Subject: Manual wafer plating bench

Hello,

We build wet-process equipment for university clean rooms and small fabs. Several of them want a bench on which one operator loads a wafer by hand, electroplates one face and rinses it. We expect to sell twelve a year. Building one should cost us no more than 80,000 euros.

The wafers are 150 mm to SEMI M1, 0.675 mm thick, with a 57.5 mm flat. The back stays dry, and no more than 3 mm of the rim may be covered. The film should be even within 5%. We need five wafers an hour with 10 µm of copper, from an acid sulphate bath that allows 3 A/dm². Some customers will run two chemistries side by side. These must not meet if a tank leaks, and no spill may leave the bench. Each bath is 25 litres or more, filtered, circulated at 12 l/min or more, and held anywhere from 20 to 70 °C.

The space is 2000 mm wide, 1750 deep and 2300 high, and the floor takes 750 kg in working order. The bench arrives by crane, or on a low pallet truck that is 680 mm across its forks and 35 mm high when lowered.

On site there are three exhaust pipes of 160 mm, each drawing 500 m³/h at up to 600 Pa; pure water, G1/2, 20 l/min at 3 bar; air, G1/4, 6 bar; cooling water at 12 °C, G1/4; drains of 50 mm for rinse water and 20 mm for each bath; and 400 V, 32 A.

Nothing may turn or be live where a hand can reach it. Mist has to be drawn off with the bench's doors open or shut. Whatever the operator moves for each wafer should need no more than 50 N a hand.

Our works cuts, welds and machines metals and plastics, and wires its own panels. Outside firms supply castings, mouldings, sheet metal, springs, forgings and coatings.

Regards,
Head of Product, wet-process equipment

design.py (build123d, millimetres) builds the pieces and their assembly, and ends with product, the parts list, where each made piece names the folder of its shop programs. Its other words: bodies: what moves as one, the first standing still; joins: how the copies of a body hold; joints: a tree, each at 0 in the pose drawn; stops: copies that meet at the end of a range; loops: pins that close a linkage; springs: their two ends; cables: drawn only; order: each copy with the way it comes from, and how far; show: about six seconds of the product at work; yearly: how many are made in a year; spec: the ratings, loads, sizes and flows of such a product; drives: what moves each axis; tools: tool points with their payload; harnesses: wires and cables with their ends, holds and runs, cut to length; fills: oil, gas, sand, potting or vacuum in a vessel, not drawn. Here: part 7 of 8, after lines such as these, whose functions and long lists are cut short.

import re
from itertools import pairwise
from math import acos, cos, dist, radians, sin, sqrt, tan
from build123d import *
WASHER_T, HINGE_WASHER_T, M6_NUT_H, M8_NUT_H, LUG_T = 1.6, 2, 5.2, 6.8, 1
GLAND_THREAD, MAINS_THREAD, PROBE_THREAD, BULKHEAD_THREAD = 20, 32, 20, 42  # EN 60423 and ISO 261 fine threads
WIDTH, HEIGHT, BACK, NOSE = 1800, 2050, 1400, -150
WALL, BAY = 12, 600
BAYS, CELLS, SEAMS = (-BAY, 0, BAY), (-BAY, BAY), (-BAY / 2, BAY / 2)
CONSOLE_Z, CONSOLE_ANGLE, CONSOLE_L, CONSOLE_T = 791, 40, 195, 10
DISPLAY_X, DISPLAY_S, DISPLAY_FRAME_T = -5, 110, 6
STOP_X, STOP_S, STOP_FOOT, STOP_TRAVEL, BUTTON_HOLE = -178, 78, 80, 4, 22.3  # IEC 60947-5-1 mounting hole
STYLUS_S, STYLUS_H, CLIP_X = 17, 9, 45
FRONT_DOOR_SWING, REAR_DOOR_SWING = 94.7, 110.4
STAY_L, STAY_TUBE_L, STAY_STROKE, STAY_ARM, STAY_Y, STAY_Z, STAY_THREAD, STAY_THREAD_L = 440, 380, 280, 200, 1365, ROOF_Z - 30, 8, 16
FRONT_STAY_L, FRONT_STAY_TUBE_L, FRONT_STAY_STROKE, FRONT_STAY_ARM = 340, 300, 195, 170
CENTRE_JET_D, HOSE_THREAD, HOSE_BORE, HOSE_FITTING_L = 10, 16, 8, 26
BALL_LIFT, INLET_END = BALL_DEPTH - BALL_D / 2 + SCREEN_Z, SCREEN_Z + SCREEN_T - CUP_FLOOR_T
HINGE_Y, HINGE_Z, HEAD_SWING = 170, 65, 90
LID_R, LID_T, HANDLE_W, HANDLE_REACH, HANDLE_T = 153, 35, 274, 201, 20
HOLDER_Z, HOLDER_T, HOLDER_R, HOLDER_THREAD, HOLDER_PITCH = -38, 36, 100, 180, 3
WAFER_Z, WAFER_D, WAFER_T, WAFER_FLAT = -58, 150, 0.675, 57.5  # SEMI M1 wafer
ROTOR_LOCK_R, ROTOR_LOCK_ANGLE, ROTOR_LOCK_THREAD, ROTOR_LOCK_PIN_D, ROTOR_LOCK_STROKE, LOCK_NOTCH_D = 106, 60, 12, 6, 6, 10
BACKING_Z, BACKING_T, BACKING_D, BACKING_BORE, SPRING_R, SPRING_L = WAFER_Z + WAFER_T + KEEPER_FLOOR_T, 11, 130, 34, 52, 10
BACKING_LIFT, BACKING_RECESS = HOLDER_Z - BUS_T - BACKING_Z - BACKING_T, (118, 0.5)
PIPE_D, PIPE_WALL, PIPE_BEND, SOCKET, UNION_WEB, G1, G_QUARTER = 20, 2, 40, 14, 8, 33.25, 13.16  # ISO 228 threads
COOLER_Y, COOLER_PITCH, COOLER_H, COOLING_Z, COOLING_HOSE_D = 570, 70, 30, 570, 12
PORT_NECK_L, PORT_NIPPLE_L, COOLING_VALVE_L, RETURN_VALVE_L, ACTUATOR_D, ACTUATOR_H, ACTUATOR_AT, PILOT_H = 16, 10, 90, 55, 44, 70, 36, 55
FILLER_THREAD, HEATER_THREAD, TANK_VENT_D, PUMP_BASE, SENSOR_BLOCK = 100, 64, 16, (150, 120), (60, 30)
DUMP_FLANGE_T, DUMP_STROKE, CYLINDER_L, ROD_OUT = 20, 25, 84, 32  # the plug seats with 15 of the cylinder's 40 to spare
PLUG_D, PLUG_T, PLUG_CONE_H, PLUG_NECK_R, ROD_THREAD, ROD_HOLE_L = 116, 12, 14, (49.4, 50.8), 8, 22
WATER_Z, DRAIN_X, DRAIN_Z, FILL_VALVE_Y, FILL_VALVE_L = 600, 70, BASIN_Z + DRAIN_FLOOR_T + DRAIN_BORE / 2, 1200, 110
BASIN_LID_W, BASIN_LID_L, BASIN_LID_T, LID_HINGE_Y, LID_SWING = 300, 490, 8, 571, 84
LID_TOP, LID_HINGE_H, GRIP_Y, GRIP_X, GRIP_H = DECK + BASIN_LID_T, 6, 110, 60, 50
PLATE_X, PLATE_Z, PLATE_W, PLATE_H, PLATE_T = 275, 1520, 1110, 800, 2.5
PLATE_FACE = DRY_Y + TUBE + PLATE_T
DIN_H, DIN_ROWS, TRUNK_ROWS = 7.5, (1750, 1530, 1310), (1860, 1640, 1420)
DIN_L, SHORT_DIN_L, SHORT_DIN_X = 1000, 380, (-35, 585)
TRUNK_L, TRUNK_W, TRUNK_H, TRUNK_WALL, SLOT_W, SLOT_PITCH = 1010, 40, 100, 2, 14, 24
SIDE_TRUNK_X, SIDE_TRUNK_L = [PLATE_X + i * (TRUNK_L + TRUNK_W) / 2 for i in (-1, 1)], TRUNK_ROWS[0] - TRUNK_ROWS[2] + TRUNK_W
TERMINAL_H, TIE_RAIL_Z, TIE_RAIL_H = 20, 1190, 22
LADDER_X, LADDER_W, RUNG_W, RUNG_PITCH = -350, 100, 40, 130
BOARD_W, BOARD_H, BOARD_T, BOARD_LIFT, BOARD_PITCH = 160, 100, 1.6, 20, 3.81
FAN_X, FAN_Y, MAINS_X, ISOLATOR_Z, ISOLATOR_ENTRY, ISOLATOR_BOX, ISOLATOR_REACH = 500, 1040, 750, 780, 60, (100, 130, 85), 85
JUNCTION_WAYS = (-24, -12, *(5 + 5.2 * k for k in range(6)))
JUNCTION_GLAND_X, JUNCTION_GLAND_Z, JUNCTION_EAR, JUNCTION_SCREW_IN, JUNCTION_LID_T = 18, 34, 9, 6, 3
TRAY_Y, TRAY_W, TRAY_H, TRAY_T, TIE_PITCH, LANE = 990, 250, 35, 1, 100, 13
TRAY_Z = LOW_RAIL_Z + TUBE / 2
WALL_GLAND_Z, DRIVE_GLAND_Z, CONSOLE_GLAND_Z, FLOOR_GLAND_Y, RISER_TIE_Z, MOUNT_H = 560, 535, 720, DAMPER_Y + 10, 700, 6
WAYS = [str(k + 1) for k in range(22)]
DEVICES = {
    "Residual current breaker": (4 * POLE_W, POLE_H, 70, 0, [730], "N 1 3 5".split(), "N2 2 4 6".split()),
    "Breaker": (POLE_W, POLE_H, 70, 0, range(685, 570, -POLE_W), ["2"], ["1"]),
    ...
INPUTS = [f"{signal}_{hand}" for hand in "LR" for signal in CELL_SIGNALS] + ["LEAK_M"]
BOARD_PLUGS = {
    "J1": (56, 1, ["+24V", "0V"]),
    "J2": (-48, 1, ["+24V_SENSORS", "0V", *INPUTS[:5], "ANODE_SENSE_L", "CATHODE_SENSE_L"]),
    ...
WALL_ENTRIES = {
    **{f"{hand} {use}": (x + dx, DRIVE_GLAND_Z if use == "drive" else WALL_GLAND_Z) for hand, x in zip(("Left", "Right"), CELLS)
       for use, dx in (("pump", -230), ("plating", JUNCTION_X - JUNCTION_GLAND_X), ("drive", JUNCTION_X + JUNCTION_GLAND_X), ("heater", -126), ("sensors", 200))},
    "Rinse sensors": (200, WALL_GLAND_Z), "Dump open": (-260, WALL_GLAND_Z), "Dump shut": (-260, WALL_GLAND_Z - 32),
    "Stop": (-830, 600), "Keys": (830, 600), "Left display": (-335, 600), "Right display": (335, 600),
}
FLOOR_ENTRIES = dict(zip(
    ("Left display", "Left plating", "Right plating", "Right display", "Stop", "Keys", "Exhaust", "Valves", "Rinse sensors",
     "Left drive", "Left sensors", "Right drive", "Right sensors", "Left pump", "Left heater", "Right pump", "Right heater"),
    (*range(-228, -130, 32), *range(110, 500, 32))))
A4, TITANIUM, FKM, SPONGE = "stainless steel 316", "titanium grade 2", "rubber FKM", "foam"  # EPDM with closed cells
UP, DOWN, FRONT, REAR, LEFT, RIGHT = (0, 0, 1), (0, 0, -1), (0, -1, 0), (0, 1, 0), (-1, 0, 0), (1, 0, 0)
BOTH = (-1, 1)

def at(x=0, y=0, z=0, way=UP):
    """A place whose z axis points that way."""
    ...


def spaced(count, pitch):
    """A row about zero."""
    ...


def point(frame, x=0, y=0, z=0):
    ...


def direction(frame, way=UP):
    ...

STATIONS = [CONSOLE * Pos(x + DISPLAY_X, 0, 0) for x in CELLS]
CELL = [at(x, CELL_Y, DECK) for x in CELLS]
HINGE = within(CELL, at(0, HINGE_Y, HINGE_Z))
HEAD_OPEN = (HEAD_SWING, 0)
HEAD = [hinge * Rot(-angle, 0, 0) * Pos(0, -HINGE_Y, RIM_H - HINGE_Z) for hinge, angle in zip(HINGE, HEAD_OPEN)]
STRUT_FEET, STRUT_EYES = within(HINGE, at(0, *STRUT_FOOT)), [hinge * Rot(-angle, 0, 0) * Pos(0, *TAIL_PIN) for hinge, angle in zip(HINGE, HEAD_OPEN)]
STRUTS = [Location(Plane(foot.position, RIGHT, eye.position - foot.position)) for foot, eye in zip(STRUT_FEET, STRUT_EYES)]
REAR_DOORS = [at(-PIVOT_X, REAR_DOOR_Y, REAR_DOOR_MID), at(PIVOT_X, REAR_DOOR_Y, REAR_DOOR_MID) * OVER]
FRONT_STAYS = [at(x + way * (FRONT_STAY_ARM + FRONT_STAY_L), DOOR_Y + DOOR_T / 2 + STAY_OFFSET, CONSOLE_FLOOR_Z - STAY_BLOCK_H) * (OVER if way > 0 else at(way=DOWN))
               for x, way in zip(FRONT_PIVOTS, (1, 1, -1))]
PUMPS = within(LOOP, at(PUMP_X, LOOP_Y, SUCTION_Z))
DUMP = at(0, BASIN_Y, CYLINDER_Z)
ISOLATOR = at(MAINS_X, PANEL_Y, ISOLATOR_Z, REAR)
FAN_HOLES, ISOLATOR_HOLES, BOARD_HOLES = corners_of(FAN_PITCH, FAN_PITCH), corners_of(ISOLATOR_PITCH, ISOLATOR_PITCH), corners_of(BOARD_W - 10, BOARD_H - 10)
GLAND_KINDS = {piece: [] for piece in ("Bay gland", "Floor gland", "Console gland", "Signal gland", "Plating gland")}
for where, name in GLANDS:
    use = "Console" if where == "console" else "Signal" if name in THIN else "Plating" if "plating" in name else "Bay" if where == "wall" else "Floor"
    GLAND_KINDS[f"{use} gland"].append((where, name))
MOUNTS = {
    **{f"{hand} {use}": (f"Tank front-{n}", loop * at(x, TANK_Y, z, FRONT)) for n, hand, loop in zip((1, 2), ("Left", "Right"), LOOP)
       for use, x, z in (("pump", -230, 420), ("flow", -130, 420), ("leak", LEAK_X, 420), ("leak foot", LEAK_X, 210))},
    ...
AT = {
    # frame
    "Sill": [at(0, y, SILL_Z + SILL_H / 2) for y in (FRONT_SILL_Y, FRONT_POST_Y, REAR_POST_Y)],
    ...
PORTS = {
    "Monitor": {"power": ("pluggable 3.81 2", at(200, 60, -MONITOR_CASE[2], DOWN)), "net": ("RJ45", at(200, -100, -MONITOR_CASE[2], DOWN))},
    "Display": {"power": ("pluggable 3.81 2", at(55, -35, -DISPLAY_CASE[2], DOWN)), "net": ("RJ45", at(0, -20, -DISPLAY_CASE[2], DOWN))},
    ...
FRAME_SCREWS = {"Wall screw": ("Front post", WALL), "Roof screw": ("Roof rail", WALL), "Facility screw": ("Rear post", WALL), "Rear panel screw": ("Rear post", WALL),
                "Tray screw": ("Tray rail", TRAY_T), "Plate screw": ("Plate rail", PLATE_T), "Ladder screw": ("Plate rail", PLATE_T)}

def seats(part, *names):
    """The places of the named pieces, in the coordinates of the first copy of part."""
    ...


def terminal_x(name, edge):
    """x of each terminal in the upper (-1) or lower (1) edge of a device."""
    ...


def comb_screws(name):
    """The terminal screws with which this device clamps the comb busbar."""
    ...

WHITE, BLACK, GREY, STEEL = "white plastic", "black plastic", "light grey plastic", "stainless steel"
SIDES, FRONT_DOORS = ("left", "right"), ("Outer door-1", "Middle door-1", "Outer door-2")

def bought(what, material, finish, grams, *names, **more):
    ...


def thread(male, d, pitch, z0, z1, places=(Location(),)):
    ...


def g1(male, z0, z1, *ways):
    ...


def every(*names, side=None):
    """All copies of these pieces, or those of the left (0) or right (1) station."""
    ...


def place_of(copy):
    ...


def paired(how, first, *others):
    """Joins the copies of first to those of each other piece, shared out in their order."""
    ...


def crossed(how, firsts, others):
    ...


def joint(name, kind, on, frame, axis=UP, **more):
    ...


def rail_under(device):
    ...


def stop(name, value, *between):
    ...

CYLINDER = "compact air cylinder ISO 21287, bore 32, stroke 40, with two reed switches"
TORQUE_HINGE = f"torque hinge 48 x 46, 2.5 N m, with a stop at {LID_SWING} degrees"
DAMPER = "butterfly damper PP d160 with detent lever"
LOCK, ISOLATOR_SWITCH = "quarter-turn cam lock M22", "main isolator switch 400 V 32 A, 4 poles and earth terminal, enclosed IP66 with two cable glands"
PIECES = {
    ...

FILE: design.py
    **bought("push-in coupler PP 12", "PP", GREY, 9, "Cell vent"),
    **bought("push-in fitting PP 12, M16 x 1.5", "PP", GREY, 8, "Plenum nipple", threads=thread(True, HOSE_THREAD, 1.5, -10, 0)),
    **bought("bulkhead adaptor M16 x 1.5, G1/4 socket to G1/4 nipple", A4, STEEL, 60, "Cooling port", threads=thread(True, HOSE_THREAD, 1.5, -PORT_NECK_L, 0)
             + thread(False, G_QUARTER, 1.337, 4, 16) + thread(True, G_QUARTER, 1.337, -PORT_NECK_L - PORT_NIPPLE_L, -PORT_NECK_L)),
    **bought("seat valve DN8, air to open, spring to shut, G1/4 to push-in 12", "PVDF", GREY, 160, "Cooling valve", threads=thread(False, G_QUARTER, 1.337, 0, PORT_NIPPLE_L + 2)),
    **bought("check valve DN8, push-in 12 to G1/4", "PVDF", GREY, 35, "Return valve", threads=thread(False, G_QUARTER, 1.337, 0, PORT_NIPPLE_L + 2)),
    **bought("immersion cooling coil PFA, 0.3 m2, 45 W/K, on a plug M100 x 4 with push-in ends 12", "PFA", WHITE, 850, "Cooling coil", threads=thread(True, FILLER_THREAD, 4, -20, 0)),
    **bought("optical leak sensor PFA, 24 V", "PFA", GREY, 40, "Leak sensor"),
    **bought("junction box IP66 90 x 130 x 60 with eight terminals 6 mm2", "PC", GREY, 230, "Junction box",
             threads=thread(False, GLAND_THREAD, 1.5, -10, 0, [place for name in ("Junction gland", "Large junction gland") for place in seats("Junction box", name)[:2]])
             + thread(False, 3, 0.5, -13, -3, seats("Junction box", "Junction lid screw")[:4])),
    **bought("junction box cover 90 x 130 with gasket", "PC", GREY, 40, "Junction lid"),
    **bought("passive distribution box IP67, 8 x M12, with master cable and caps on the spare ports", "PBT-GF30", BLACK, 260, "Sensor box"),
    **bought("remote module RS-485, 16 inputs, 2 outputs, 24 V 1 W", "PC-ABS V0", "dark grey plastic", 180, "Key module"),
    **bought("weld-on tie mount PP 20 x 20", "PP", WHITE, 1, "Tie mount"),
    **bought("slotted cable tray 250 x 35 x 1766", "stainless steel 304", STEEL, 4200, "Cable tray"),
    **bought("strain relief bar 15 x 3 x 1000 with screen clamps", "galvanised steel DX51D", "zinc steel", 380, "Tie rail"),
    **bought(CYLINDER, "aluminium 6063-T6", "aluminium", 335, "Dump cylinder"),
    **bought(CYLINDER, A4, STEEL, 70, "Dump rod", threads=thread(True, ROD_THREAD, 1.25, ROD_OUT, ROD_OUT + 16)),
    **bought("diaphragm valve PP DN15, air to open, spring to shut, with trickle bypass", "PP", GREY, 450, "Fill valve", threads=g1(True, 0, 16) + g1(True, FILL_VALVE_L - 16, FILL_VALVE_L)),
    **bought("bulkhead adaptor PP M42, G1/2 to G1", "PP", GREY, 55, "Water inlet", threads=thread(True, BULKHEAD_THREAD, 2, -16, 0) + g1(False, -46, -32) + thread(False, 20.96, 1.814, -2, 14)),
    **bought(TORQUE_HINGE, "acetal (POM)", WHITE, 12, "Deck leaf", "Lid leaf"),
    **bought(DAMPER, "PP", GREY, 550, "Damper"),
    **bought(DAMPER, "PP", GREY, 95, "Damper blade"),
    **bought("differential pressure switch 20 to 300 Pa", "PC", GREY, 150, "Pressure switch"),
    **bought("air filter regulator G1/4 with gauge", "aluminium A380", "aluminium", 320, "Air regulator", threads=thread(False, G_QUARTER, 1.337, 10, 22, [at(z=24, way=LEFT)])),
    **bought("solenoid valve manifold, four 5/2 valves with spring return, 24 V 1 W", "aluminium 6061-T6", "aluminium", 460, "Valve manifold"),
    **bought(f"top-hat rail EN 60715 35 x 7.5 x {DIN_L}", "galvanised steel DX51D", "zinc steel", 350, "Device rail"),
    **bought(f"top-hat rail EN 60715 35 x 7.5 x {SHORT_DIN_L}", "galvanised steel DX51D", "zinc steel", 135, "Short device rail"),
    **bought(f"slotted wiring duct {TRUNK_W} x {TRUNK_H} x {TRUNK_L}", "PVC", "grey plastic", 300, "Trunking"),
    **bought(f"wiring duct {TRUNK_W} x {TRUNK_H} x {SIDE_TRUNK_L}", "PVC", "grey plastic", 180, "Side trunking"),
    **bought(f"duct cover 40 x {TRUNK_L}", "PVC", "grey plastic", 100, "Trunking cover"),
    **bought(f"duct cover 40 x {SIDE_TRUNK_L}", "PVC", "grey plastic", 50, "Side trunking cover"),
    **bought("insulated comb busbar, three phases, 10 pins, 63 A", "copper", GREY, 110, "Comb busbar"),
    **bought("circuit breaker 24 V DC C4", "PA6 V0", GREY, 115, "Control breaker"),
    **bought("terminal blocks 6 mm2, 22 ways, with neutral bridge and earth blocks", "PA6 V0", "grey plastic", 330, "Load terminals"),
    **bought("terminal blocks 10 mm2, 4 ways and 3 earth blocks", "PA6 V0", "grey plastic", 160, "Feed terminals"),
    **bought("residual current breaker 400 V 40 A 30 mA, 4 poles", "PA6 V0", GREY, 380, "Residual current breaker", threads=thread(False, 5, 0.8, -12, -2, comb_screws("Residual current breaker"))),
    **bought("circuit breaker 230 V C6", "PA6 V0", GREY, 115, "Breaker", threads=thread(False, 5, 0.8, -12, -2, comb_screws("Breaker"))),
    **bought("contactor 400 V 12 A with mirror contact, coil 24 V", "PA6 V0", GREY, 420, "Contactor"),
    **bought("power supply 230 V to 24 V 10 A", "aluminium 5052-H32", "aluminium", 900, "Power supply"),
    **bought("safety relay 24 V, two channels", "PA6 V0", "yellow plastic", 190, "Safety relay"),
    **bought("solid state relay 230 V 20 A with heat sink", "PA6 V0", BLACK, 260, "Solid state relay"),
    **bought("speed controller for single-phase motors 230 V 1.5 A, set by 0 to 10 V", "PA6 V0", GREY, 230, "Pump controller"),
    **bought("safety temperature limiter Pt1000, 24 V", "PA6 V0", GREY, 160, "Temperature limiter"),
    **bought("programmable controller 24 V 12 W", "PC-ABS V0", "dark grey plastic", 520, "Controller"),
    **bought("input and output module 24 V, 16 channels, each set to digital, 0 to 10 V, 4 to 20 mA or Pt1000", "PC-ABS V0", "dark grey plastic", 200, "Signal module"),
    **bought("Ethernet switch, 8 ports, 24 V 4 W", "PC-ABS V0", "dark grey plastic", 220, "Network switch"),
    **bought("terminal blocks 2.5 mm2, 20 ways, with bridges", "PA6 V0", "grey plastic", 190, "Terminal strip"),
    **bought("pulse-reverse plating rectifier 230 V 500 W, 18 V 20 A, with enable input", "aluminium 5052-H32", "light grey paint", 11000, "Rectifier"),
    **bought("fan 120 x 38, 24 V 5 W", "PBT-GF30", BLACK, 290, "Fan", threads=thread(False, 4, 0.7, -12, 0, FAN_HOLES)),
    **bought(ISOLATOR_SWITCH, "PA6 V0", GREY, 240, "Isolator", threads=thread(False, 4, 0.7, -11, 0, ISOLATOR_HOLES)),
    **bought(ISOLATOR_SWITCH, "PA6", "red plastic", 45, "Isolator handle"),
}

# Steel is MAG welded; PP is hot-gas welded, and pipe sockets are heat-fused.
# The rivet nuts are upset behind the tube's wall (crimp), and the earth stud is clinched (press)
# The mist seal is stretched onto its seat (press), and the plug's O-ring into its groove (snap)
BETWEEN_WALLS = every("Tray floor", "Splash wall", "Cabinet floor", "Plinth", "Rear plinth", "Kick ledge", "Soffit", "Hood front", "Roof", "Console floor", "Console back", "Console rail", "Band")
NUT_SEATS = [join[0] for screw, (member, _) in FRAME_SCREWS.items() for join in paired("crimp", member, screw)]
JOINS = [
    *crossed("weld", ["Sill-1", "Sill-2"], every("Wet bearer")), *crossed("weld", ["Sill-2", "Sill-3"], every("Dry bearer")), *paired("weld", "Sill", "Foot plate"),
    *crossed("weld", every("Front post"), every("Sill-2", "Long rail-1", "Plate rail", "Roof rail-1")),
    *crossed("weld", every("Rear post"), ["Sill-3", "Long rail-2", "Long rail-3", "Roof rail-2"]), *paired("weld", "Side rail", "Front post", "Rear post"),
    *paired("weld", "Tray rail", "Front post", "Rear post"), *paired("weld", "Lifting arm", "Front post"),
    *([pad, member, "weld"] for pad, member in zip(every("Lifting pad"), every("Lifting arm", "Rear post"))),
    *([nut, member, "crimp"] for nut, member in zip(every("Rivet nut"), NUT_SEATS)),
    *([mount, on, "weld"] for mount, (on, _) in zip(every("Tie mount"), MOUNTS.values())),
    *crossed("weld", every("Left wall", "Right wall"), BETWEEN_WALLS),
    *paired("weld", "Tray floor", "Splash wall", "Plinth", "Rear floor", "Partition", "Tank runner", "Pump base", "Valve saddle", "Sensor block"),
    *paired("weld", "Splash wall", "Partition", "Soffit", "Cabinet floor", "Plenum plate", "Plenum end", "Water line"),
    *paired("weld", "Rear floor", "Rear plinth"), *paired("weld", "Plinth", "Kick ledge"), *paired("weld", "Left wall", "Hatch frame"),
    *paired("weld", "Hood front", "Soffit", "Roof", "Monitor frame"),
    *paired("weld", "Console floor", "Console back", "Console rib", "Band", "Partition"), *paired("weld", "Console back", "Console rib", "Console rail", "Partition"),
    *paired("weld", "Console rib", "Band", "Console rail"),
    ["Wall ledge-1", "Left wall-1", "weld"], ["Wall ledge-2", "Right wall-1", "weld"], *paired("weld", "Partition", "Partition ledge"),
    *(join for side in (0, 1) for join in crossed("weld", every("Cross ledge", side=side), every("Wall ledge", "Partition ledge", side=side)[:2])),
    *([pin, seat, "press"] for pin, seat in zip(every("Pivot pin"), ["Kick ledge-1", "Console floor-1"] * 3 + ["Cabinet floor-1", "Roof-1"] * 2)),
    *paired("glue", "Monitor glass", "Monitor"), *paired("snap", "Stylus clip", "Console plate"), *paired("clamp", "Stylus clip", "Stylus"),
    *paired("weld", "Anode cup", "Bowl", "Vent tube", "Cell jacket", "Return pipe"), *paired("weld", "Cell jacket", "Cell flange"), *paired("weld", "Cell deck", "Conduit socket", "Strut hanger", "Rest post"),
    *paired("weld", "Cell rim", "Vent stub", "Vent plug"), *paired("press", "Cell vent", "Vent stub"), *paired("press", "Lug cap", "Anode stud"),
    *([f"Strut pin-{2 * n - 1}", hanger, "press"] for n in (1, 2) for hanger in every("Strut hanger", side=n - 1)), *([f"Strut pin-{2 * n}", f"Head lid-{n}", "press"] for n in (1, 2)),
    *paired("rests", "Field shield", "Diffuser ring"), *paired("press", "Hinge bush", "Hinge block"), *paired("press", "Post bumper", "Rest post"),
    *paired("press", "Mist seal", "Head lid"), *paired("weld", "Head lid", "Magnet plug"), *paired("press", "Head lid", "Shaft seal"), *paired("press", "Bearing outer ring", "Bearing housing"),
    *paired("press", "Contact pin", "Bus plate"), *paired("press", "Keeper detent", "Wafer keeper"), *paired("snap", "Keeper detent", "Contact ring"), *paired("clamp", "Coupling", "Spindle", "Motor shaft"),
    *paired("weld", "Tank floor", "Tank runner", "Tank front", "Tank back", "Tank end"), *paired("weld", "Tank end", "Tank front", "Tank back"),
    *paired("weld", "Tank lid", "Tank front", "Tank back", "Tank end", "Filter bracket", "Filler neck", "Heater boss"), *paired("weld", "Tank stub", "Tank front", "Tank union"),
    *paired("weld", "Pump line", "Sensor union", "Filter inlet union"), *paired("weld", "Cell line", "Filter outlet union", "Cell union"),
    *paired("weld", "Waste bend", "Drain valve", "Waste coupler"), *paired("weld", "Waste pipe", "Waste coupler", "Splash wall", "Rear plinth"),
    *paired("weld", "Tray drain", "Splash wall", "Rear plinth", "Tray drain cap"), *paired("weld", "Rear kerb", "Rear floor", "Splash wall", "Rear plinth"),
    *([well, floor, "weld"] for well, floor in zip(every("Foot well"), ["Tray floor-1"] * 2 + ["Rear floor-1"] * 4)), *paired("press", "Well plug", "Foot well"),
    *paired("weld", "Slot collar", "Exhaust strip"), *paired("press", "Deck plug", "Cell deck"), *paired("press", "Deck seal", "Cell deck", "Basin deck"),
    *([lug, door, "weld"] for lug, door in zip(every("Stay lug"), every("Rear door", *FRONT_DOORS))),
    *crossed("weld", every("Basin side", "Basin front", "Basin back"), every("Basin deck", "Basin floor", "Drain floor")),
    *paired("weld", "Basin side", "Basin front", "Basin back"), *paired("weld", "Basin floor", "Standpipe", "Grid bar"), *paired("rests", "Basin grid", "Grid bar"),
    *paired("weld", "Spray bar", "Basin front", "Basin back", "Spray elbow"), *paired("weld", "Spray tee", "Spray link"),
    *([link, end, "weld"] for link, end in zip(every("Spray link"), every("Spray elbow", "Water union"))),
    *paired("weld", "Water line", "Water union", "Valve union"), *paired("weld", "Drain stub", "Basin back"), *paired("press", "Drain sleeve", "Drain stub", "Drain pipe"), *paired("weld", "Check screen", "Inlet tube"),
    *paired("snap", "Plug O-ring", "Dump plug"), *paired("weld", "Hinge bar", "Basin deck"),
    *paired("weld", "Plenum back", "Plenum plate", "Plenum end", "Damper", "Plenum drain"), *paired("weld", "Damper", "Exhaust duct"),
    *paired("weld", "Splash wall", "Shaft floor", "Shaft side"), *paired("weld", "Shaft floor", "Shaft side"),
    *([front, edge, "weld"] for n, front in enumerate(("Cell shaft front-1", "Shaft front-1", "Cell shaft front-2"), 1)
      for edge in (f"Shaft floor-{n}", f"Shaft side-{2 * n - 1}", f"Shaft side-{2 * n}")),
    *([copy, rail_under(copy), "snap"] for copy in every(*DEVICES)), *paired("press", "Earth stud", "Mounting plate"),
    *paired("snap", "Trunking cover", "Trunking"), *paired("snap", "Side trunking cover", "Side trunking"),
]

BODIES = {
    "frame": ["Sill-1"],
    "dump plug": every("Dump rod", "Dump plug", "Plug O-ring"),
    "basin lid": every("Basin lid", "Lid grip", "Grip screw", "Lid leaf", "Lid leaf screw"),
    "emergency stop": every("Stop knob"),
    "isolator": every("Isolator handle"),
    **{f"damper {n}": [f"Damper blade-{n}"] for n in (1, 2, 3)},
}
# The basin lid's two hinges hold 5 N m: its weight asks 0.6 when it stands open, and 4.2 just before it lies on the deck.
# An open door swings freely (hand); a magnetic catch holds each front door shut, and a lock each rear door
JOINTS = [
    joint("dump plug", "slide", "frame", DUMP, DOWN, range=[0, DUMP_STROKE]),
    joint("basin lid", "hinge", "frame", at(0, LID_HINGE_Y, LID_TOP + LID_HINGE_H), LEFT, range=[0, LID_SWING], holds_by=["Deck leaf-1", "Lid leaf-1"]),
    joint("emergency stop", "slide", "frame", STOP[0], DOWN, range=[0, STOP_TRAVEL], holds_by=["Stop switch-1", "Stop knob-1"]),
    joint("isolator", "hinge", "frame", ISOLATOR, range=[0, 90], holds_by=["Isolator-1", "Isolator handle-1"]),
    *(joint(f"damper {n}", "hinge", "frame", place_of(f"Damper blade-{n}"), REAR, range=[0, 90], holds_by=[f"Damper-{n}", f"Damper blade-{n}"]) for n in (1, 2, 3)),
]
STOPS = [
    stop("dump plug", 0, "Dump plug-1", "Basin floor-1"), stop("dump plug", DUMP_STROKE, "Dump rod-1", "Dump cylinder-1"),
    stop("basin lid", 0, "Basin lid-1", "Basin deck-1"), stop("basin lid", LID_SWING, "Lid leaf-1", "Deck leaf-1"),
]
# Bore 32 at 6 bar: 483 N to shut, 415 N to open.
DRIVES = [{"joint": "dump plug", "by": ["Dump cylinder-1", "Dump rod-1"], "rated": 415, "peak": 483, "speed": 100, "brake": False}]
LOOPS, SPRINGS, TOOLS, CORDS = [], [], [], []

for n, (name, door, stay) in enumerate(zip(("left door", "middle door", "right door"), FRONT_DOORS, FRONT_STAYS), 1):
    BODIES |= {name: [door, f"Door strike-{n}", f"Strike screw-{n}", f"Stay lug-{n + 2}", f"Stay pin-{2 * n + 4}"],
               f"{name} stay": [f"Front stay tube-{n}"], f"{name} stay rod": [f"Front stay rod-{n}"]}
    JOINTS += [joint(name, "hinge", "frame", place_of(door), DOWN, range=[0, FRONT_DOOR_SWING], holds_by="hand"),
               joint(f"{name} stay", "hinge", "frame", stay), joint(f"{name} stay rod", "slide", f"{name} stay", stay * at(z=4.5), RIGHT)]
    STOPS += [stop(name, 0, f"Door strike-{n}", f"Door catch-{n}"), stop(name, FRONT_DOOR_SWING, f"Front stay rod-{n}", f"Front stay tube-{n}")]
    LOOPS.append({"between": [f"{name} stay rod", name], "at": point(stay, FRONT_STAY_L, 0, 4.5), "axis": UP})

for side, hand in enumerate(SIDES):
    n, head, cell, shut = side + 1, HEAD[side], CELL[side], -HEAD_OPEN[side]
    BODIES |= {
        f"{hand} head": every("Head lid", "Mist seal", "Head magnet", "Magnet plug", "Shaft seal", "Bearing housing", "Housing O-ring", "Housing screw", "Bearing outer ring", "Brush holder", "Brush screw", "Motor pillar",
                              "Motor plate", "Motor plate screw", "Motor case", "Motor screw", "Drive cover", "Cover O-ring", "Cover screw", "Cover cap", "Cap O-ring", "Head gland", "Rotor lock", f"Strut pin-{2 * n}", side=side),
        f"{hand} strut": [f"Strut tube-{n}"],
        f"{hand} strut rod": [f"Strut rod-{n}"],
        f"{hand} rotor": every("Spindle", "Bearing inner ring", "Bearing spacer", "Slip ring", "Spindle nut", "Coupling", "Motor shaft", "Spindle key", "Holder body", "Hub O-ring", "Breather",
                               "Bus plate", "Bus lock washer", "Bus screw", "Contact pin", "Guide screw", "Backing spring", side=side),
        f"{hand} cup ring": every("Cup ring", "Cup O-ring", "Lip seal", "Finger ring", "Contact ring", "Clamp ring", "Wafer", "Wafer keeper", "Keeper detent", side=side),
        f"{hand} rotor lock": [f"Rotor lock pin-{n}"],
        f"{hand} backing plate": [f"Backing plate-{n}"],
        f"{hand} check ball": [f"Check ball-{n}"],
        f"{hand} pump": [f"Pump impeller-{n}"],
        f"{hand} drain valve": [f"Drain valve handle-{n}"],
        f"{hand} suction valve": [f"Suction valve handle-{n}"],
        f"{hand} cell drain": [f"Cell cock plug-{n}"],
        f"{hand} rear door": every("Rear door", "Lock barrel", "Door magnet", "Magnet screw", f"Stay lug-{n}", f"Stay pin-{2 * n}", side=side),
        f"{hand} stay": [f"Stay tube-{n}"],
        f"{hand} stay rod": [f"Stay rod-{n}"],
        f"{hand} lock": [f"Lock cam-{n}"],
    }
    JOINTS += [
        joint(f"{hand} head", "hinge", "frame", HINGE[side], LEFT, range=[shut, shut + HEAD_SWING], holds_by=[f"Friction washer-{2 * n}", f"Head lid-{n}"]),
        joint(f"{hand} strut", "hinge", "frame", STRUTS[side], RIGHT),
        joint(f"{hand} strut rod", "slide", f"{hand} strut", STRUTS[side]),
        joint(f"{hand} rotor", "hinge", f"{hand} head", head * at(z=LID_T)),
        joint(f"{hand} rotor lock", "slide", f"{hand} head", ROTOR_LOCKS[side], DOWN, range=[0, ROTOR_LOCK_STROKE], holds_by=[f"Rotor lock-{n}", f"Rotor lock pin-{n}"]),
        joint(f"{hand} cup ring", "screw", f"{hand} rotor", head * at(z=HOLDER_Z), DOWN, pitch=HOLDER_PITCH, range=[0, 1920], comes_out=True,
              after={f"{hand} head": shut + HEAD_SWING, f"{hand} rotor lock": ROTOR_LOCK_STROKE}),
        joint(f"{hand} backing plate", "slide", f"{hand} rotor", head * at(z=BACKING_Z), range=[-1, BACKING_LIFT], after={f"{hand} head": shut + HEAD_SWING, f"{hand} cup ring": 720}),
        joint(f"{hand} check ball", "slide", "frame", place_of(f"Check ball-{n}"), range=[0, BALL_LIFT], holds_by="load"),
        joint(f"{hand} pump", "hinge", "frame", PUMPS[side], REAR),
        joint(f"{hand} drain valve", "hinge", "frame", DRAIN_VALVES[side], range=[0, 90], holds_by=[f"Drain valve-{n}", f"Drain valve handle-{n}"]),
        joint(f"{hand} suction valve", "hinge", "frame", SUCTION_VALVES[side], range=[0, 90], holds_by=[f"Suction valve-{n}", f"Suction valve handle-{n}"]),
        joint(f"{hand} cell drain", "hinge", "frame", place_of(f"Cell cock plug-{n}"), range=[0, 90], holds_by=[f"Cell cock-{n}", f"Cell cock plug-{n}"]),
        joint(f"{hand} rear door", "hinge", "frame", REAR_DOORS[side], range=[0, REAR_DOOR_SWING], holds_by="hand", after={f"{hand} lock": 90}),
        joint(f"{hand} stay", "hinge", "frame", STAYS[side]),
        joint(f"{hand} stay rod", "slide", f"{hand} stay", STAYS[side] * at(z=4.5), RIGHT),
        joint(f"{hand} lock", "hinge", f"{hand} rear door", LOCKS[side], range=[0, 90], holds_by=[f"Lock barrel-{n}", f"Lock cam-{n}"]),
    ]
    STOPS += [
        stop(f"{hand} head", shut, f"Head lid-{n}", f"Cell rim-{n}"), stop(f"{hand} head", shut + HEAD_SWING, f"Head lid-{n}", f"Post bumper-{n}"),
        stop(f"{hand} cup ring", 0, f"Cup ring-{n}", f"Holder body-{n}"),
        stop(f"{hand} backing plate", -1, f"Backing plate-{n}", f"Guide screw-{3 * n}"), stop(f"{hand} backing plate", BACKING_LIFT, f"Backing plate-{n}", f"Bus plate-{n}"),
        stop(f"{hand} check ball", 0, f"Check ball-{n}", f"Check valve body-{n}"), stop(f"{hand} check ball", BALL_LIFT, f"Check ball-{n}", f"Check screen-{n}"),
        stop(f"{hand} rear door", 0, f"Rear door-{n}", "Mullion-1"), stop(f"{hand} rear door", REAR_DOOR_SWING, f"Stay rod-{n}", f"Stay tube-{n}"),
    ]
    DRIVES += [
        {"joint": f"{hand} rotor", "by": [f"Motor case-{n}", f"Motor shaft-{n}"], "rated": 0.8, "peak": 1.1, "speed": 1200, "brake": False},
        {"joint": f"{hand} pump", "by": [f"Pump-{n}", f"Pump impeller-{n}"], "rated": 0.22, "peak": 0.3, "speed": 16800, "brake": False},
    ]
    LOOPS.append({"between": [f"{hand} strut rod", f"{hand} head"], "at": point(STRUT_EYES[side]), "axis": RIGHT})
    LOOPS.append({"between": [f"{hand} stay rod", f"{hand} rear door"], "at": point(STAYS[side], STAY_L, 0, 4.5), "axis": UP})
    SPRINGS += [{"copy": copy, "from": [f"{hand} backing plate", point(place_of(copy))], "to": [f"{hand} rotor", point(place_of(copy), z=SPRING_L)]}
                for copy in every("Backing spring", side=side)]
    TOOLS.append({"on": f"Cup ring-{n}", "at": point(head, z=WAFER_Z), "payload_kg": 0.1})
    # The stylus's tether hangs in a loop over the band.
    x = CELLS[side] + DISPLAY_X
    CORDS.append({"d": 3, "finish": WHITE, "through": [
        ["frame", point(STATIONS[side], 58, STYLUS_S, STYLUS_H), RIGHT], ["frame", [x + 66, NOSE - 4, CONSOLE_Z - 2], [-0.2, 0, -1]],
        ["frame", [x + 34, NOSE - 2, CONSOLE_Z - 53], LEFT], ["frame", [x + 15, NOSE - 4, CONSOLE_Z - 2], UP],
        ["frame", point(STATIONS[side], CLIP_X - 8, STYLUS_S - 7, 4), RIGHT]]})


# ---------------------------------------------------------------- wiring
# A run lists ends and holds, each as (name, words), with the points between them along which the fitter dresses it.
STANDS_OUT = {"screw": 2, "ferrule": 5, "pluggable": 10, "ring": 11, "RJ45": 22, "M12": 40, "C13": 44}
COLOURS = "white brown green yellow grey pink blue red black violet orange beige".split()
MAINS_COLOURS = {"L": "brown", "L1": "brown", "L2": "black", "L3": "grey", "N": "blue", "PE": "green-yellow"}
MAINS_LANE, CONTROL_LANE = PLATE_FACE + 20, PLATE_FACE + 46
STIFF, SWEEP = 6, 90  # cables from this diameter spring back, and turn on about this radius
HARNESSES = []


def ahead(start, way, length):
    return [round(p + w * length, 2) for p, w in zip(start, way)]


def end(on, by, x=0, y=0, z=0, out=UP, **more):
    return on, {"on": on, "by": by, "at": point(place_of(on), x, y, z), "out": direction(place_of(on), out), **more}


def plug(on, port, **more):
    by, mouth = PORTS[on.rpartition("-")[0]][port]
    return end(on, by, *mouth.position, out=direction(mouth), row=direction(place_of(on) * mouth, RIGHT), keyed="label", **more)


def terminals(on, edge, marks):
    """Ferrules in the upper (-1) or lower (1) edge of a device."""
    name = on.rpartition("-")[0]
    row, y = terminal_x(name, edge), edge * DEVICES[name][1] / 2
    pins = {mark: point(place_of(on), row[mark], y, TERMINAL_H) for mark in marks}
    middle = (min(map(row.get, marks)) + max(map(row.get, marks))) / 2
    return f"{on} {'below' if edge > 0 else 'above'}", end(on, "ferrule", middle, y, TERMINAL_H, (0, edge, 0), pins=pins)[1]


def grip(copy):
    return copy, {"by": copy, "at": point(place_of(copy), z=8), "along": direction(place_of(copy))}


def entry(where, name):
    return grip(next(f"{piece}-{keys.index((where, name)) + 1}" for piece, keys in GLAND_KINDS.items() if (where, name) in keys))


def tie(on, where, along):
    return f"tie on {on} at {where[0]:.0f} {where[2]:.0f}", {"tie": on, "at": list(where), "along": list(along)}


def mount(name, d):
    place = MOUNTS[name][1]
    return tie(f"Tie mount-{list(MOUNTS).index(name) + 1}", point(place, z=MOUNT_H + d / 2 + 0.2), direction(place, REAR))


def fork(name, where, along):
    return name, {"at": list(where), "along": list(along)}


def free_from(anchor):
    words = anchor[1]
    return ahead(words["at"], words.get("out", UP), STANDS_OUT.get(words.get("by", "tie").split()[0], 0))


def past(anchor, length):
    """The point so far beyond an end or a hold, on its axis."""
    return ahead(free_from(anchor), anchor[1].get("out") or anchor[1]["along"], length)


def through(hold, reach):
    """Straight through a hold, with its axis (reach positive) or against it."""
    return [past(hold, -reach), hold, past(hold, reach)]


def cut_length(points, radius):
    """Along the points, with corners of that radius where their legs allow it."""
    length = sum(dist(a, b) for a, b in pairwise(points))
    for a, b, c in zip(points, points[1:], points[2:]):
        before, after = dist(a, b), dist(b, c)
        angle = acos(min(1, (dist(a, c) ** 2 - before**2 - after**2) / (2 * before * after)))
        leg = min(before / (1 + (a is not points[0])), after / (1 + (c is not points[-1])), radius * tan(angle / 2))
        length -= leg * (2 - angle / tan(angle / 2)) if angle > 0.01 else 0
    return round(length + 0.3, 1)


def springy(*way, **more):
    """A run too stiff to be dressed, which finds its own curve between its holds."""
    return {"via": list(way), "dressed": False, **more}


def harness(name, after, *runs, radius=5, **contents):
    """Adds a harness. A run that is not just dressed is given with its words, as {"via": [...], ...}."""
    ends, holds, laid = {}, {}, []
    for run in runs:
        run = {"dressed": True} | (run if isinstance(run, dict) else {"via": run})
        via, points, length = [], [], run.pop("length", 0)
        for item in run["via"]:
            if isinstance(item, list):
                points += [item] * (dist(item, points[-1]) > 0.1)
                continue
            key, words = item
            (ends if "out" in words else holds)[key] = {word: words[word] for word in ("board", "ref", "keyed")} if "board" in words else words
            via += [length or cut_length([*points, free_from(item)], radius if run["dressed"] else SWEEP), *points[1:], key] if via else [key]
            points = [free_from(item)]
        laid.append(run | {"via": via})
    HARNESSES.append({"name": name, "after": after, "ends": ends, "holds": holds, "runs": laid, **contents})


def cores(kind, d, start, finish, nets="", amps=0.05, pins=None):
    """A cable whose cores join the pins of its two ends in turn."""
    nets = nets.split()
    first, second = (list(words.get("pins", WAYS)) for _, words in (start, finish))
    loads = [0 if net == "PE" else 0.01 if re.search("SENSE_|ROTOR|KEYS", net) else amps for net in nets]
    listed = [[net, a, b, MAINS_COLOURS.get(net.split("_")[0], colour), load] for net, a, b, colour, load in zip(nets, first, pins or second, COLOURS, loads)]
    return {"kind": kind, "d": d, "from": start[0], "to": finish[0], **({"cores": listed} if nets else {})}


def cable(name, kind, d, nets, amps, *way, after="Facility screw-1", pins=None):
    run = springy(*way) if d >= STIFF or "screened" in kind else list(way)
    harness(name, after, run, radius=4 * d, cables=[cores(kind, d, way[0], way[-1], nets, amps, pins)])


# The mounting plate is wired on the bench. X1 shares out +24 V and X2 0 V; X3 serves console and doors, X4 the rinse, X5 and X6 the cells.
# Ways of one net are bridged in their strip, and the earth blocks are bonded by the rail.
# Mains and 24 V keep to their own lanes and side ducts; the fitter twists the two wires of each serial line and analogue signal.
TAGS = {"Q": "Residual current breaker", "F": "Breaker", "K": "Contactor", "G": "Power supply", "FC": "Control breaker", "KS": "Safety relay",
        "V": "Solid state relay", "U": "Pump controller", "B": "Temperature limiter", "A": "Controller", "M": "Signal module", "S": "Network switch",
        "X": "Terminal strip", "XL": "Load terminals", "XF": "Feed terminals"}
MAINS_WIRES = [
    *([net, f"XF1:{net}", f"Q1:{pole}", f"6 mm2 {MAINS_COLOURS[net]}", 7] for net, pole in (("L1", 1), ("L2", 3), ("L3", 5), ("N", "N"))),
    ["N", "Q1:N2", "XL1:20", "6 mm2 blue", 7],
    ["0V>PE", "X2:20", "XF1:E1", "1.5 mm2 green-yellow", 0],
    ["L_SUPPLY", "F7:2", "G1:L", "1.5 mm2 black", 1.2], ["N", "XL1:21", "G1:N", "1.5 mm2 blue", 1.2], ["PE", "XL1:22", "G1:PE", "1.5 mm2 green-yellow", 0],
]
CONTROL_WIRES = [
    *(["+24V_RAW", f"G1:P{k}", f"FC{k}:1", "1.5 mm2 red", 3.5] for k in (1, 2, 3)), ["0V", "G1:M", "X2:1", "1.5 mm2 blue", 9],
    ["+24V", "FC1:2", "X1:1", "0.75 mm2 red", 3], ["+24V_SCREENS", "FC2:2", "X1:15", "0.75 mm2 red", 3.2], ["0V", "X2:2", "X1:16", "0.75 mm2 blue", 2.4],
    ["+24V_DRIVES", "FC3:2", "KS1:23", "0.75 mm2 red", 3.4], ["+24V_MOTORS", "KS1:24", "X1:12", "0.75 mm2 red", 3.4],
]


def control(net, *pairs, amps=0.05):
    colour = "blue" if net == "0V" else "red" if net.startswith("+24V") else "white"
    CONTROL_WIRES.extend([net, *pair.split(), f"0.5 mm2 {colour}", amps] for pair in pairs)


control("+24V", *(f"X1:{k} {to}" for k, to in enumerate("A1:L M3:L M4:L X4:16 KS1:13 B1:A1 B2:A1 S1:L J1:1 KS3:A1".split(), 2)), amps=0.4)
control("0V", *(f"X2:{k} {to}" for k, to in enumerate("A1:M M1:M M2:M M3:M M4:M KS1:A2 B1:A2 B2:A2 S1:M J1:2 K2:A2 K4:A2 V2:A2 X3:2 X4:12".split(), 3)), amps=0.3)
control("0V", "K2:A2 K1:A2", "K4:A2 K3:A2", "K3:A2 K5:A2", "K5:A2 K6:A2", "V2:A2 V1:A2", "KS1:A2 KS2:A2", "KS2:A2 KS3:A2")  # coil terminals take two wires
control("+24V", "KS3:A1 KS2:A1")
control("+24V_SCREENS", "X1:17 X3:1", amps=0.9)
control("+24V_SAFE", "KS1:14 M2:L", amps=1)
# Each heater and pump passes two contactors: K5 or K6, which KS1 drives itself, and one of K1 to K4. The reset passes the mirror contacts of all six.
control("+24V_SAFE", "KS1:14 K6:A1", "K6:A1 K5:A1", amps=0.3)
# KS1 stops a rectifier twice over: by K5 or K6 in its mains, and by the 24 V of its enable input.
control("+24V_SAFE", "K5:A1 KS2:23", "KS2:23 KS3:23")
control("0V", "KS3:A2 X5:14", "V1:A2 X6:14")
for k, pair in enumerate(("A1:Q1 K1:21", "K1:22 K2:22", "K2:21 K3:21", "K3:22 K4:22", "K4:21 K5:21", "K5:22 K6:22", "K6:21 KS1:S34"), 1):
    control(f"RESET_{k}", pair)
# Both channels of KS1 pass stop button and rear doors; exhaust switch and leak relays break its supply.
for net, pair in {"STOP_1A": "KS1:S11 X3:5", "STOP_1D": "X3:18 KS1:S12", "EXHAUST_OK": "X4:17 J7:1", "NO_LEAK": "J7:2 KS1:A1", "STOP_2A": "KS1:S21 X3:7", "STOP_2D": "X3:20 KS1:S22",
                  "SAFE": "KS1:Y32 A1:I1", "KEYS_A": "A1:A3 X3:3", "KEYS_B": "A1:B3 X3:4", "+24V_SENSORS": "J4:1 X4:1", "0V": "J4:2 X4:2",
                  "LEAK_M": "J4:3 X4:3", "DUMP_SHUT": "X4:4 M1:12", "DUMP_OPEN": "X4:5 M1:13", "OHMS_A": "X4:6 M4:1", "OHMS_B": "X4:7 M4:2",
                  "FILL": "M2:7 X4:10", "DUMP": "M2:8 X4:11", **{f"IN_{net}": f"J5:{k} M1:{k}" for k, net in enumerate(INPUTS, 1)}}.items():
    control(net, pair)
LOAD_WAYS = {"Left rectifier": 1, "Right rectifier": 4, "Right heater": 7, "Right pump": 10, "Left heater": 13, "Left pump": 16}
for n, hand in enumerate(("Left", "Right"), 1):
    # KS2 and KS3 watch both channels of a head's sensor: lifting the head takes the power off its motor, and blocks the output of its rectifier, which stays on.
    # While a recipe waits the controller holds S34 high. The relay then closes 10 degrees before the head is shut, and the wafer meets the bath at 7, live and turning.
    h, strip_tag, guard = hand[0], f"X{4 + n}", f"KS{1 + n}"
    MAINS_WIRES += [[f"L_{net}_{h}", a, b, "1.5 mm2 black", amps] for net, a, b, amps in (
        ("HEATER_FUSED", f"F{n}:2", f"K{4 + n}:1", 4.3), ("PUMP_FUSED", f"F{3 + n}:2", f"K{4 + n}:3", 0.5), ("RECTIFIER_FUSED", f"F{3 * n}:2", f"K{4 + n}:5", 2.5),
        ("HEATER_SAFE", f"K{4 + n}:2", f"K{n}:1", 4.3), ("HEATER_ON", f"K{n}:2", f"V{n}:L", 4.3), ("HEATER", f"V{n}:T", f"XL1:{LOAD_WAYS[f'{hand} heater']}", 4.3),
        ("PUMP_SAFE", f"K{4 + n}:4", f"K{2 + n}:1", 0.5), ("PUMP_ON", f"K{2 + n}:2", f"U{n}:L", 0.5), ("PUMP", f"U{n}:T", f"XL1:{LOAD_WAYS[f'{hand} pump']}", 0.5),
        ("RECTIFIER", f"K{4 + n}:6", f"XL1:{LOAD_WAYS[f'{hand} rectifier']}", 2.5))]
    MAINS_WIRES.append(["N", f"XL1:{LOAD_WAYS[f'{hand} pump'] + 1}", f"U{n}:N", "1.5 mm2 blue", 0.02])
    for k, (net, way) in enumerate(zip(BOARD_PLUGS[f"J{1 + n}"][2], (*range(1, 8), 15, 16)), 1):
        control(net, f"J{1 + n}:{k} " + (f"{guard}:Y32" if net == f"HEAD_{h}" else f"{strip_tag}:{way}"))
    for net, pair in {"BATH_A": f"{strip_tag}:8 M3:{4 * n - 3}", "BATH_B": f"{strip_tag}:9 M3:{4 * n - 2}", "LIMIT_A": f"{strip_tag}:10 B{n}:R1", "LIMIT_B": f"{strip_tag}:11 B{n}:R2",
                      "ROTOR_A": f"{strip_tag}:19 A1:A{n}", "ROTOR_B": f"{strip_tag}:20 A1:B{n}", "HEAT": f"M2:{n} J7:{7 - 2 * n}", "LEVEL_OK": f"J7:{8 - 2 * n} B{n}:11",
                      "LIMIT_OK": f"B{n}:14 K{n}:A1", "RUN": f"M2:{2 + n} K{2 + n}:A1", "PULSE": f"M2:{4 + n} V{n}:A1", "COOL": f"M2:{8 + n} X4:{12 + n}",
                      "HEAD_A": f"{strip_tag}:3 {guard}:S12", "HEAD_B": f"{strip_tag}:12 {guard}:S22", "START": f"A1:Q{1 + n} {guard}:S34", "ENABLE": f"{guard}:24 {strip_tag}:13",
                      "SPEED": f"M4:{1 + 2 * n} U{n}:A1", "SPEED_RETURN": f"M4:{2 + 2 * n} U{n}:A2"}.items():
        control(f"{net}_{h}", pair)
    control(f"CELL_{h}_P", f"J6:{6 - 2 * n} M3:{4 * n - 1}")
    control(f"CELL_{h}_N", f"J6:{5 - 2 * n} M3:{4 * n}")
    control("+24V_MOTORS", f"X1:{12 + n} {guard}:13", amps=1.7)
    control(f"+24V_MOTOR_{h}", f"{guard}:14 {strip_tag}:17", amps=1.7)
    control("0V", f"X2:{17 + n} {strip_tag}:18", amps=1.7)


def panel_harness(name, table, lane, side):
    """Each row of terminals goes through the nearest slot into its duct; the three ducts meet in a side duct."""
    def row_of(terminal):
        tag, number, mark = re.fullmatch(r"(\D+)(\d+):(.+)", terminal).groups()
        if tag == "J":
            return (tag + number, BOARD_PLUGS[tag + number][1]), mark
        return (f"{TAGS[tag]}-{number}", -1 if mark in DEVICES[TAGS[tag]][5] else 1), mark

    used = {}
    for row, mark in (row_of(terminal) for wire in table for terminal in wire[1:3]):
        used.setdefault(row, []).append(mark)
    ends = {(on, edge): terminals(on, edge, marks) if on not in BOARD_PLUGS else
            (on, end("Interface board-1", "pluggable", BOARD_PLUGS[on][0], edge * BOARD_H / 2, 5.5, (0, edge, 0), board="Interface board-1", ref=on, keyed="coding pins")[1])
            for (on, edge), marks in used.items()}
    runs, root_x, toward = [], SIDE_TRUNK_X[side], BOTH[side]
    root = fork("side duct", [root_x, lane, TRUNK_ROWS[1] + 40], UP)
    for duct, z in enumerate(TRUNK_ROWS, 1):
        slots_used = {}
        for row in ends.values():
            x, _, height = past(row, 45)
            if abs(height - z) < 60:
                slots_used.setdefault(PLATE_X + SLOT_PITCH * round((x - PLATE_X) / SLOT_PITCH), []).append(row)
        order = sorted(slots_used, reverse=toward < 0)
        forks = {x: fork(f"duct {duct} at {x}", [x + toward * 18, lane, z], RIGHT) for x in order[len(slots_used[order[0]]) == 1:]}
        first, last = list(forks.values())[0], forks[order[-1]]
        for x, rows in slots_used.items():
            along_duct = {"in": f"Trunking-{duct}"} if x not in forks and abs(x - order[1]) > TRUNK_L / 2 else {}
            runs += [{"via": [row, past(row, 6), [x, lane, z - row[1]["out"][2] * 24], [x, lane, z], forks.get(x, first)], **along_duct} for row in rows]
        runs += [{"via": list(forks.values()), "in": f"Trunking-{duct}"}] * (len(forks) > 1)
        mostly = f"Trunking-{duct}" if abs(order[-1] - root_x) - 58 > abs(z - root[1]["at"][2]) else f"Side trunking-{side + 1}"
        runs.append({"via": [last, [root_x, lane, z], root], "in": mostly})
    wires = [[net, *(f"{ends[row][0]}.{mark}" for row, mark in map(row_of, (a, b))), size, amps] for net, a, b, size, amps in table]
    harness(name, "Terminal screw-1", *runs, wires=wires)


panel_harness("Mains wiring", MAINS_WIRES, MAINS_LANE, 1)
panel_harness("Control wiring", CONTROL_WIRES, CONTROL_LANE, 0)


def landing(strip_copy, first, count, d):
    """Over the tie rail into the lower side of a strip."""
    marks = DEVICES[strip_copy.rpartition("-")[0]][6]
    row = terminals(strip_copy, 1, marks[first - 1:first - 1 + count])
    held = tie("Tie rail-1", [row[1]["at"][0], PLATE_FACE + TIE_RAIL_H + d / 2 + 0.2, TIE_RAIL_Z], UP)
    return [past(held, -70), held, row]


def tray(name, d, x):
    """From x along the cable's own lane of the tray, and up the plenum's back through the cabinet's floor."""
    y, z, riser = TRAY_Y + LANE * (LANES.index(name) - 8), TRAY_Z + TRAY_T + d / 2 + 0.2, FLOOR_ENTRIES[name]
    way, floor, upright, lead_in = 1 if riser > x else -1, entry("floor", name), mount(f"{name} riser", d), 90 if d < STIFF else 200
    first, last = (round(v / TIE_PITCH) for v in (x + way * lead_in, riser - way * lead_in))
    rungs = [*range(first, last - way, 3 * way), last] if (last - first) * way >= 0 else []
    rising = [[riser, y, z]] if d < STIFF else [[TIE_PITCH * last + way * 60, y, z + 8], [riser - way * 20, y, z + 70]]
    lying = [*(tie("Cable tray-1", [TIE_PITCH * k, y, z], RIGHT) for k in rungs), *rising] if rungs else []
    return [*lying, past(upright, 80), upright, floor, past(floor, 70)]


def ladder(lane, d, *rungs):
    return [tie("Tie ladder-1", [LADDER_X + LANE * (lane - 1.5), PLATE_FACE + d / 2 + 0.2, PLATE_Z + RUNG_PITCH * (rung - 2.5)], UP) for rung in rungs]


def drop(name, lane, d, top, first):
    """Down the ladder from that rung, along the splash wall, and up into the 24 V strip."""
    ties, held, rising = ladder(lane, d, top, 3, 1, 0), mount(f"{name} drop", d), landing("Terminal strip-1", first, 2, d)
    (x, y, _), (_, wall_y, z), (strip_x, strip_y, _) = ties[0][1]["at"], held[1]["at"], rising[0]
    return [past(ties[0], 25), *ties, [x, y, z], [x + 45, wall_y, z], held, [strip_x - 35, wall_y, z], [strip_x, strip_y, z], *rising]


def rear_room(name, d):
    """Through the splash wall, and on to the cabinet."""
    (x, z), wall = WALL_ENTRIES[name], entry("wall", name)
    return [past(wall, -80), wall, [x, TRAY_Y + LANE * (LANES.index(name) - 8), z], *tray(name, d, x)]


LANES = ["Exhaust", "Right plating", "Right display", "Left plating", "Left display", "Stop", "Keys", "Left drive", "Left sensors", "Right sensors",
         "Left pump", "Left heater", "Rinse sensors", "Right drive", "Right pump", "Right heater", "Valves"]
FLEX, LEAD, PAIR, NET = ("3x1.5 cable", 7.1), ("3x0.25 cable", 4.3), ("2x0.25 cable", 4.2), ("Cat6", 5.5)
MASTER, BUS, CHAIN, TWIN, HOSE = ("12x0.25 screened cable", 7.9), ("4x0.5 screened cable", 6.2), ("4x0.5 cable", 5.7), ("2x0.5 cable", 5), ("PU hose 6x4", 6)
TWO_CHANNELS, LARGE_HOSE = ("4x0.25 cable", 4.8), ("PE hose 12x10", COOLING_HOSE_D)

# Mains and earth
POLES = "L1 L2 L3 N PE"
isolator_in, isolator_out = (
    end("Isolator-1", "ferrule", 0, j * ISOLATOR_REACH, -ISOLATOR_ENTRY, (0, j, 0),
        pins={mark: point(ISOLATOR, x, j * ISOLATOR_REACH, -ISOLATOR_ENTRY) for mark, x in zip(POLES.split(), spaced(5, 7))}) for j in (1, -1))
cable("Supply", "5x6 cable", 14.8, POLES, 7, ("Mains supply", {"by": "open", "at": point(place_of("Mains gland-1"), z=55), "out": FRONT}),
      grip("Mains gland-1"), point(place_of("Mains gland-1"), z=-WALL - ISOLATOR_ENTRY), isolator_in)
cable("Feed", "5x6 cable", 14.8, POLES, 7, isolator_out, grip("Mains gland-2"), past(grip("Mains gland-2"), 90), *landing("Feed terminals-1", 1, 5, 14.8))
for name, mark, lug in (("Plate earth", "E2", end("Earth stud-1", "ring M6", z=PLATE_T + M6_NUT_H, out=RIGHT, row=REAR)), ("Frame earth", "E1", end("Earth screw-1", "ring M6", z=-1, out=RIGHT, row=REAR))):
    block_end = terminals("Feed terminals-1", 1, [mark])
    x, (_, y, z) = block_end[1]["at"][0], lug[1]["at"]
    harness(name, "Earth screw-1", [block_end, past(block_end, 8), [x, PLATE_FACE + 10, z + 22], [x, y + 2, z], lug], wires=[["PE", f"{block_end[0]}.{mark}", f"{lug[0]}.1", "6 mm2 green-yellow", 0]])


def sensor_lead(name, kind, nets, start, box, port, *way, rise=25):
    """From a sensor to a port of its bay's box: supply on pins 1 and 3, signals on 4 and 2."""
    socket = plug(f"Sensor box-{box}", port, fitted_in_place=True)
    pins = ["1", "4", "3", "2"] if nets.startswith("+24V") else ["4", "2"]
    cable(name, *kind, nets, 0.02, start, past(start, rise), *way, past(socket, 30), socket, pins=pins)


def over_tank(name):
    """Up the tank's front, and onto its lid."""
    front, top = mount(name, LEAD[1]), mount(f"{name} top", LEAD[1])
    return [past(front, -70), front, [*front[1]["at"][:2], top[1]["at"][2]], top, past(top, 30)]


def box_terminals(n, edge, *ways):
    box = f"Junction box-{n}"
    pins = {str(way): point(place_of(box), JUNCTION_WAYS[way - 1], edge * 10, JUNCTION_GLAND_Z) for way in ways}
    return end(box, "ferrule", BOTH[8 in ways] * JUNCTION_GLAND_X, edge * 10, JUNCTION_GLAND_Z, (0, edge, 0), pins=pins)
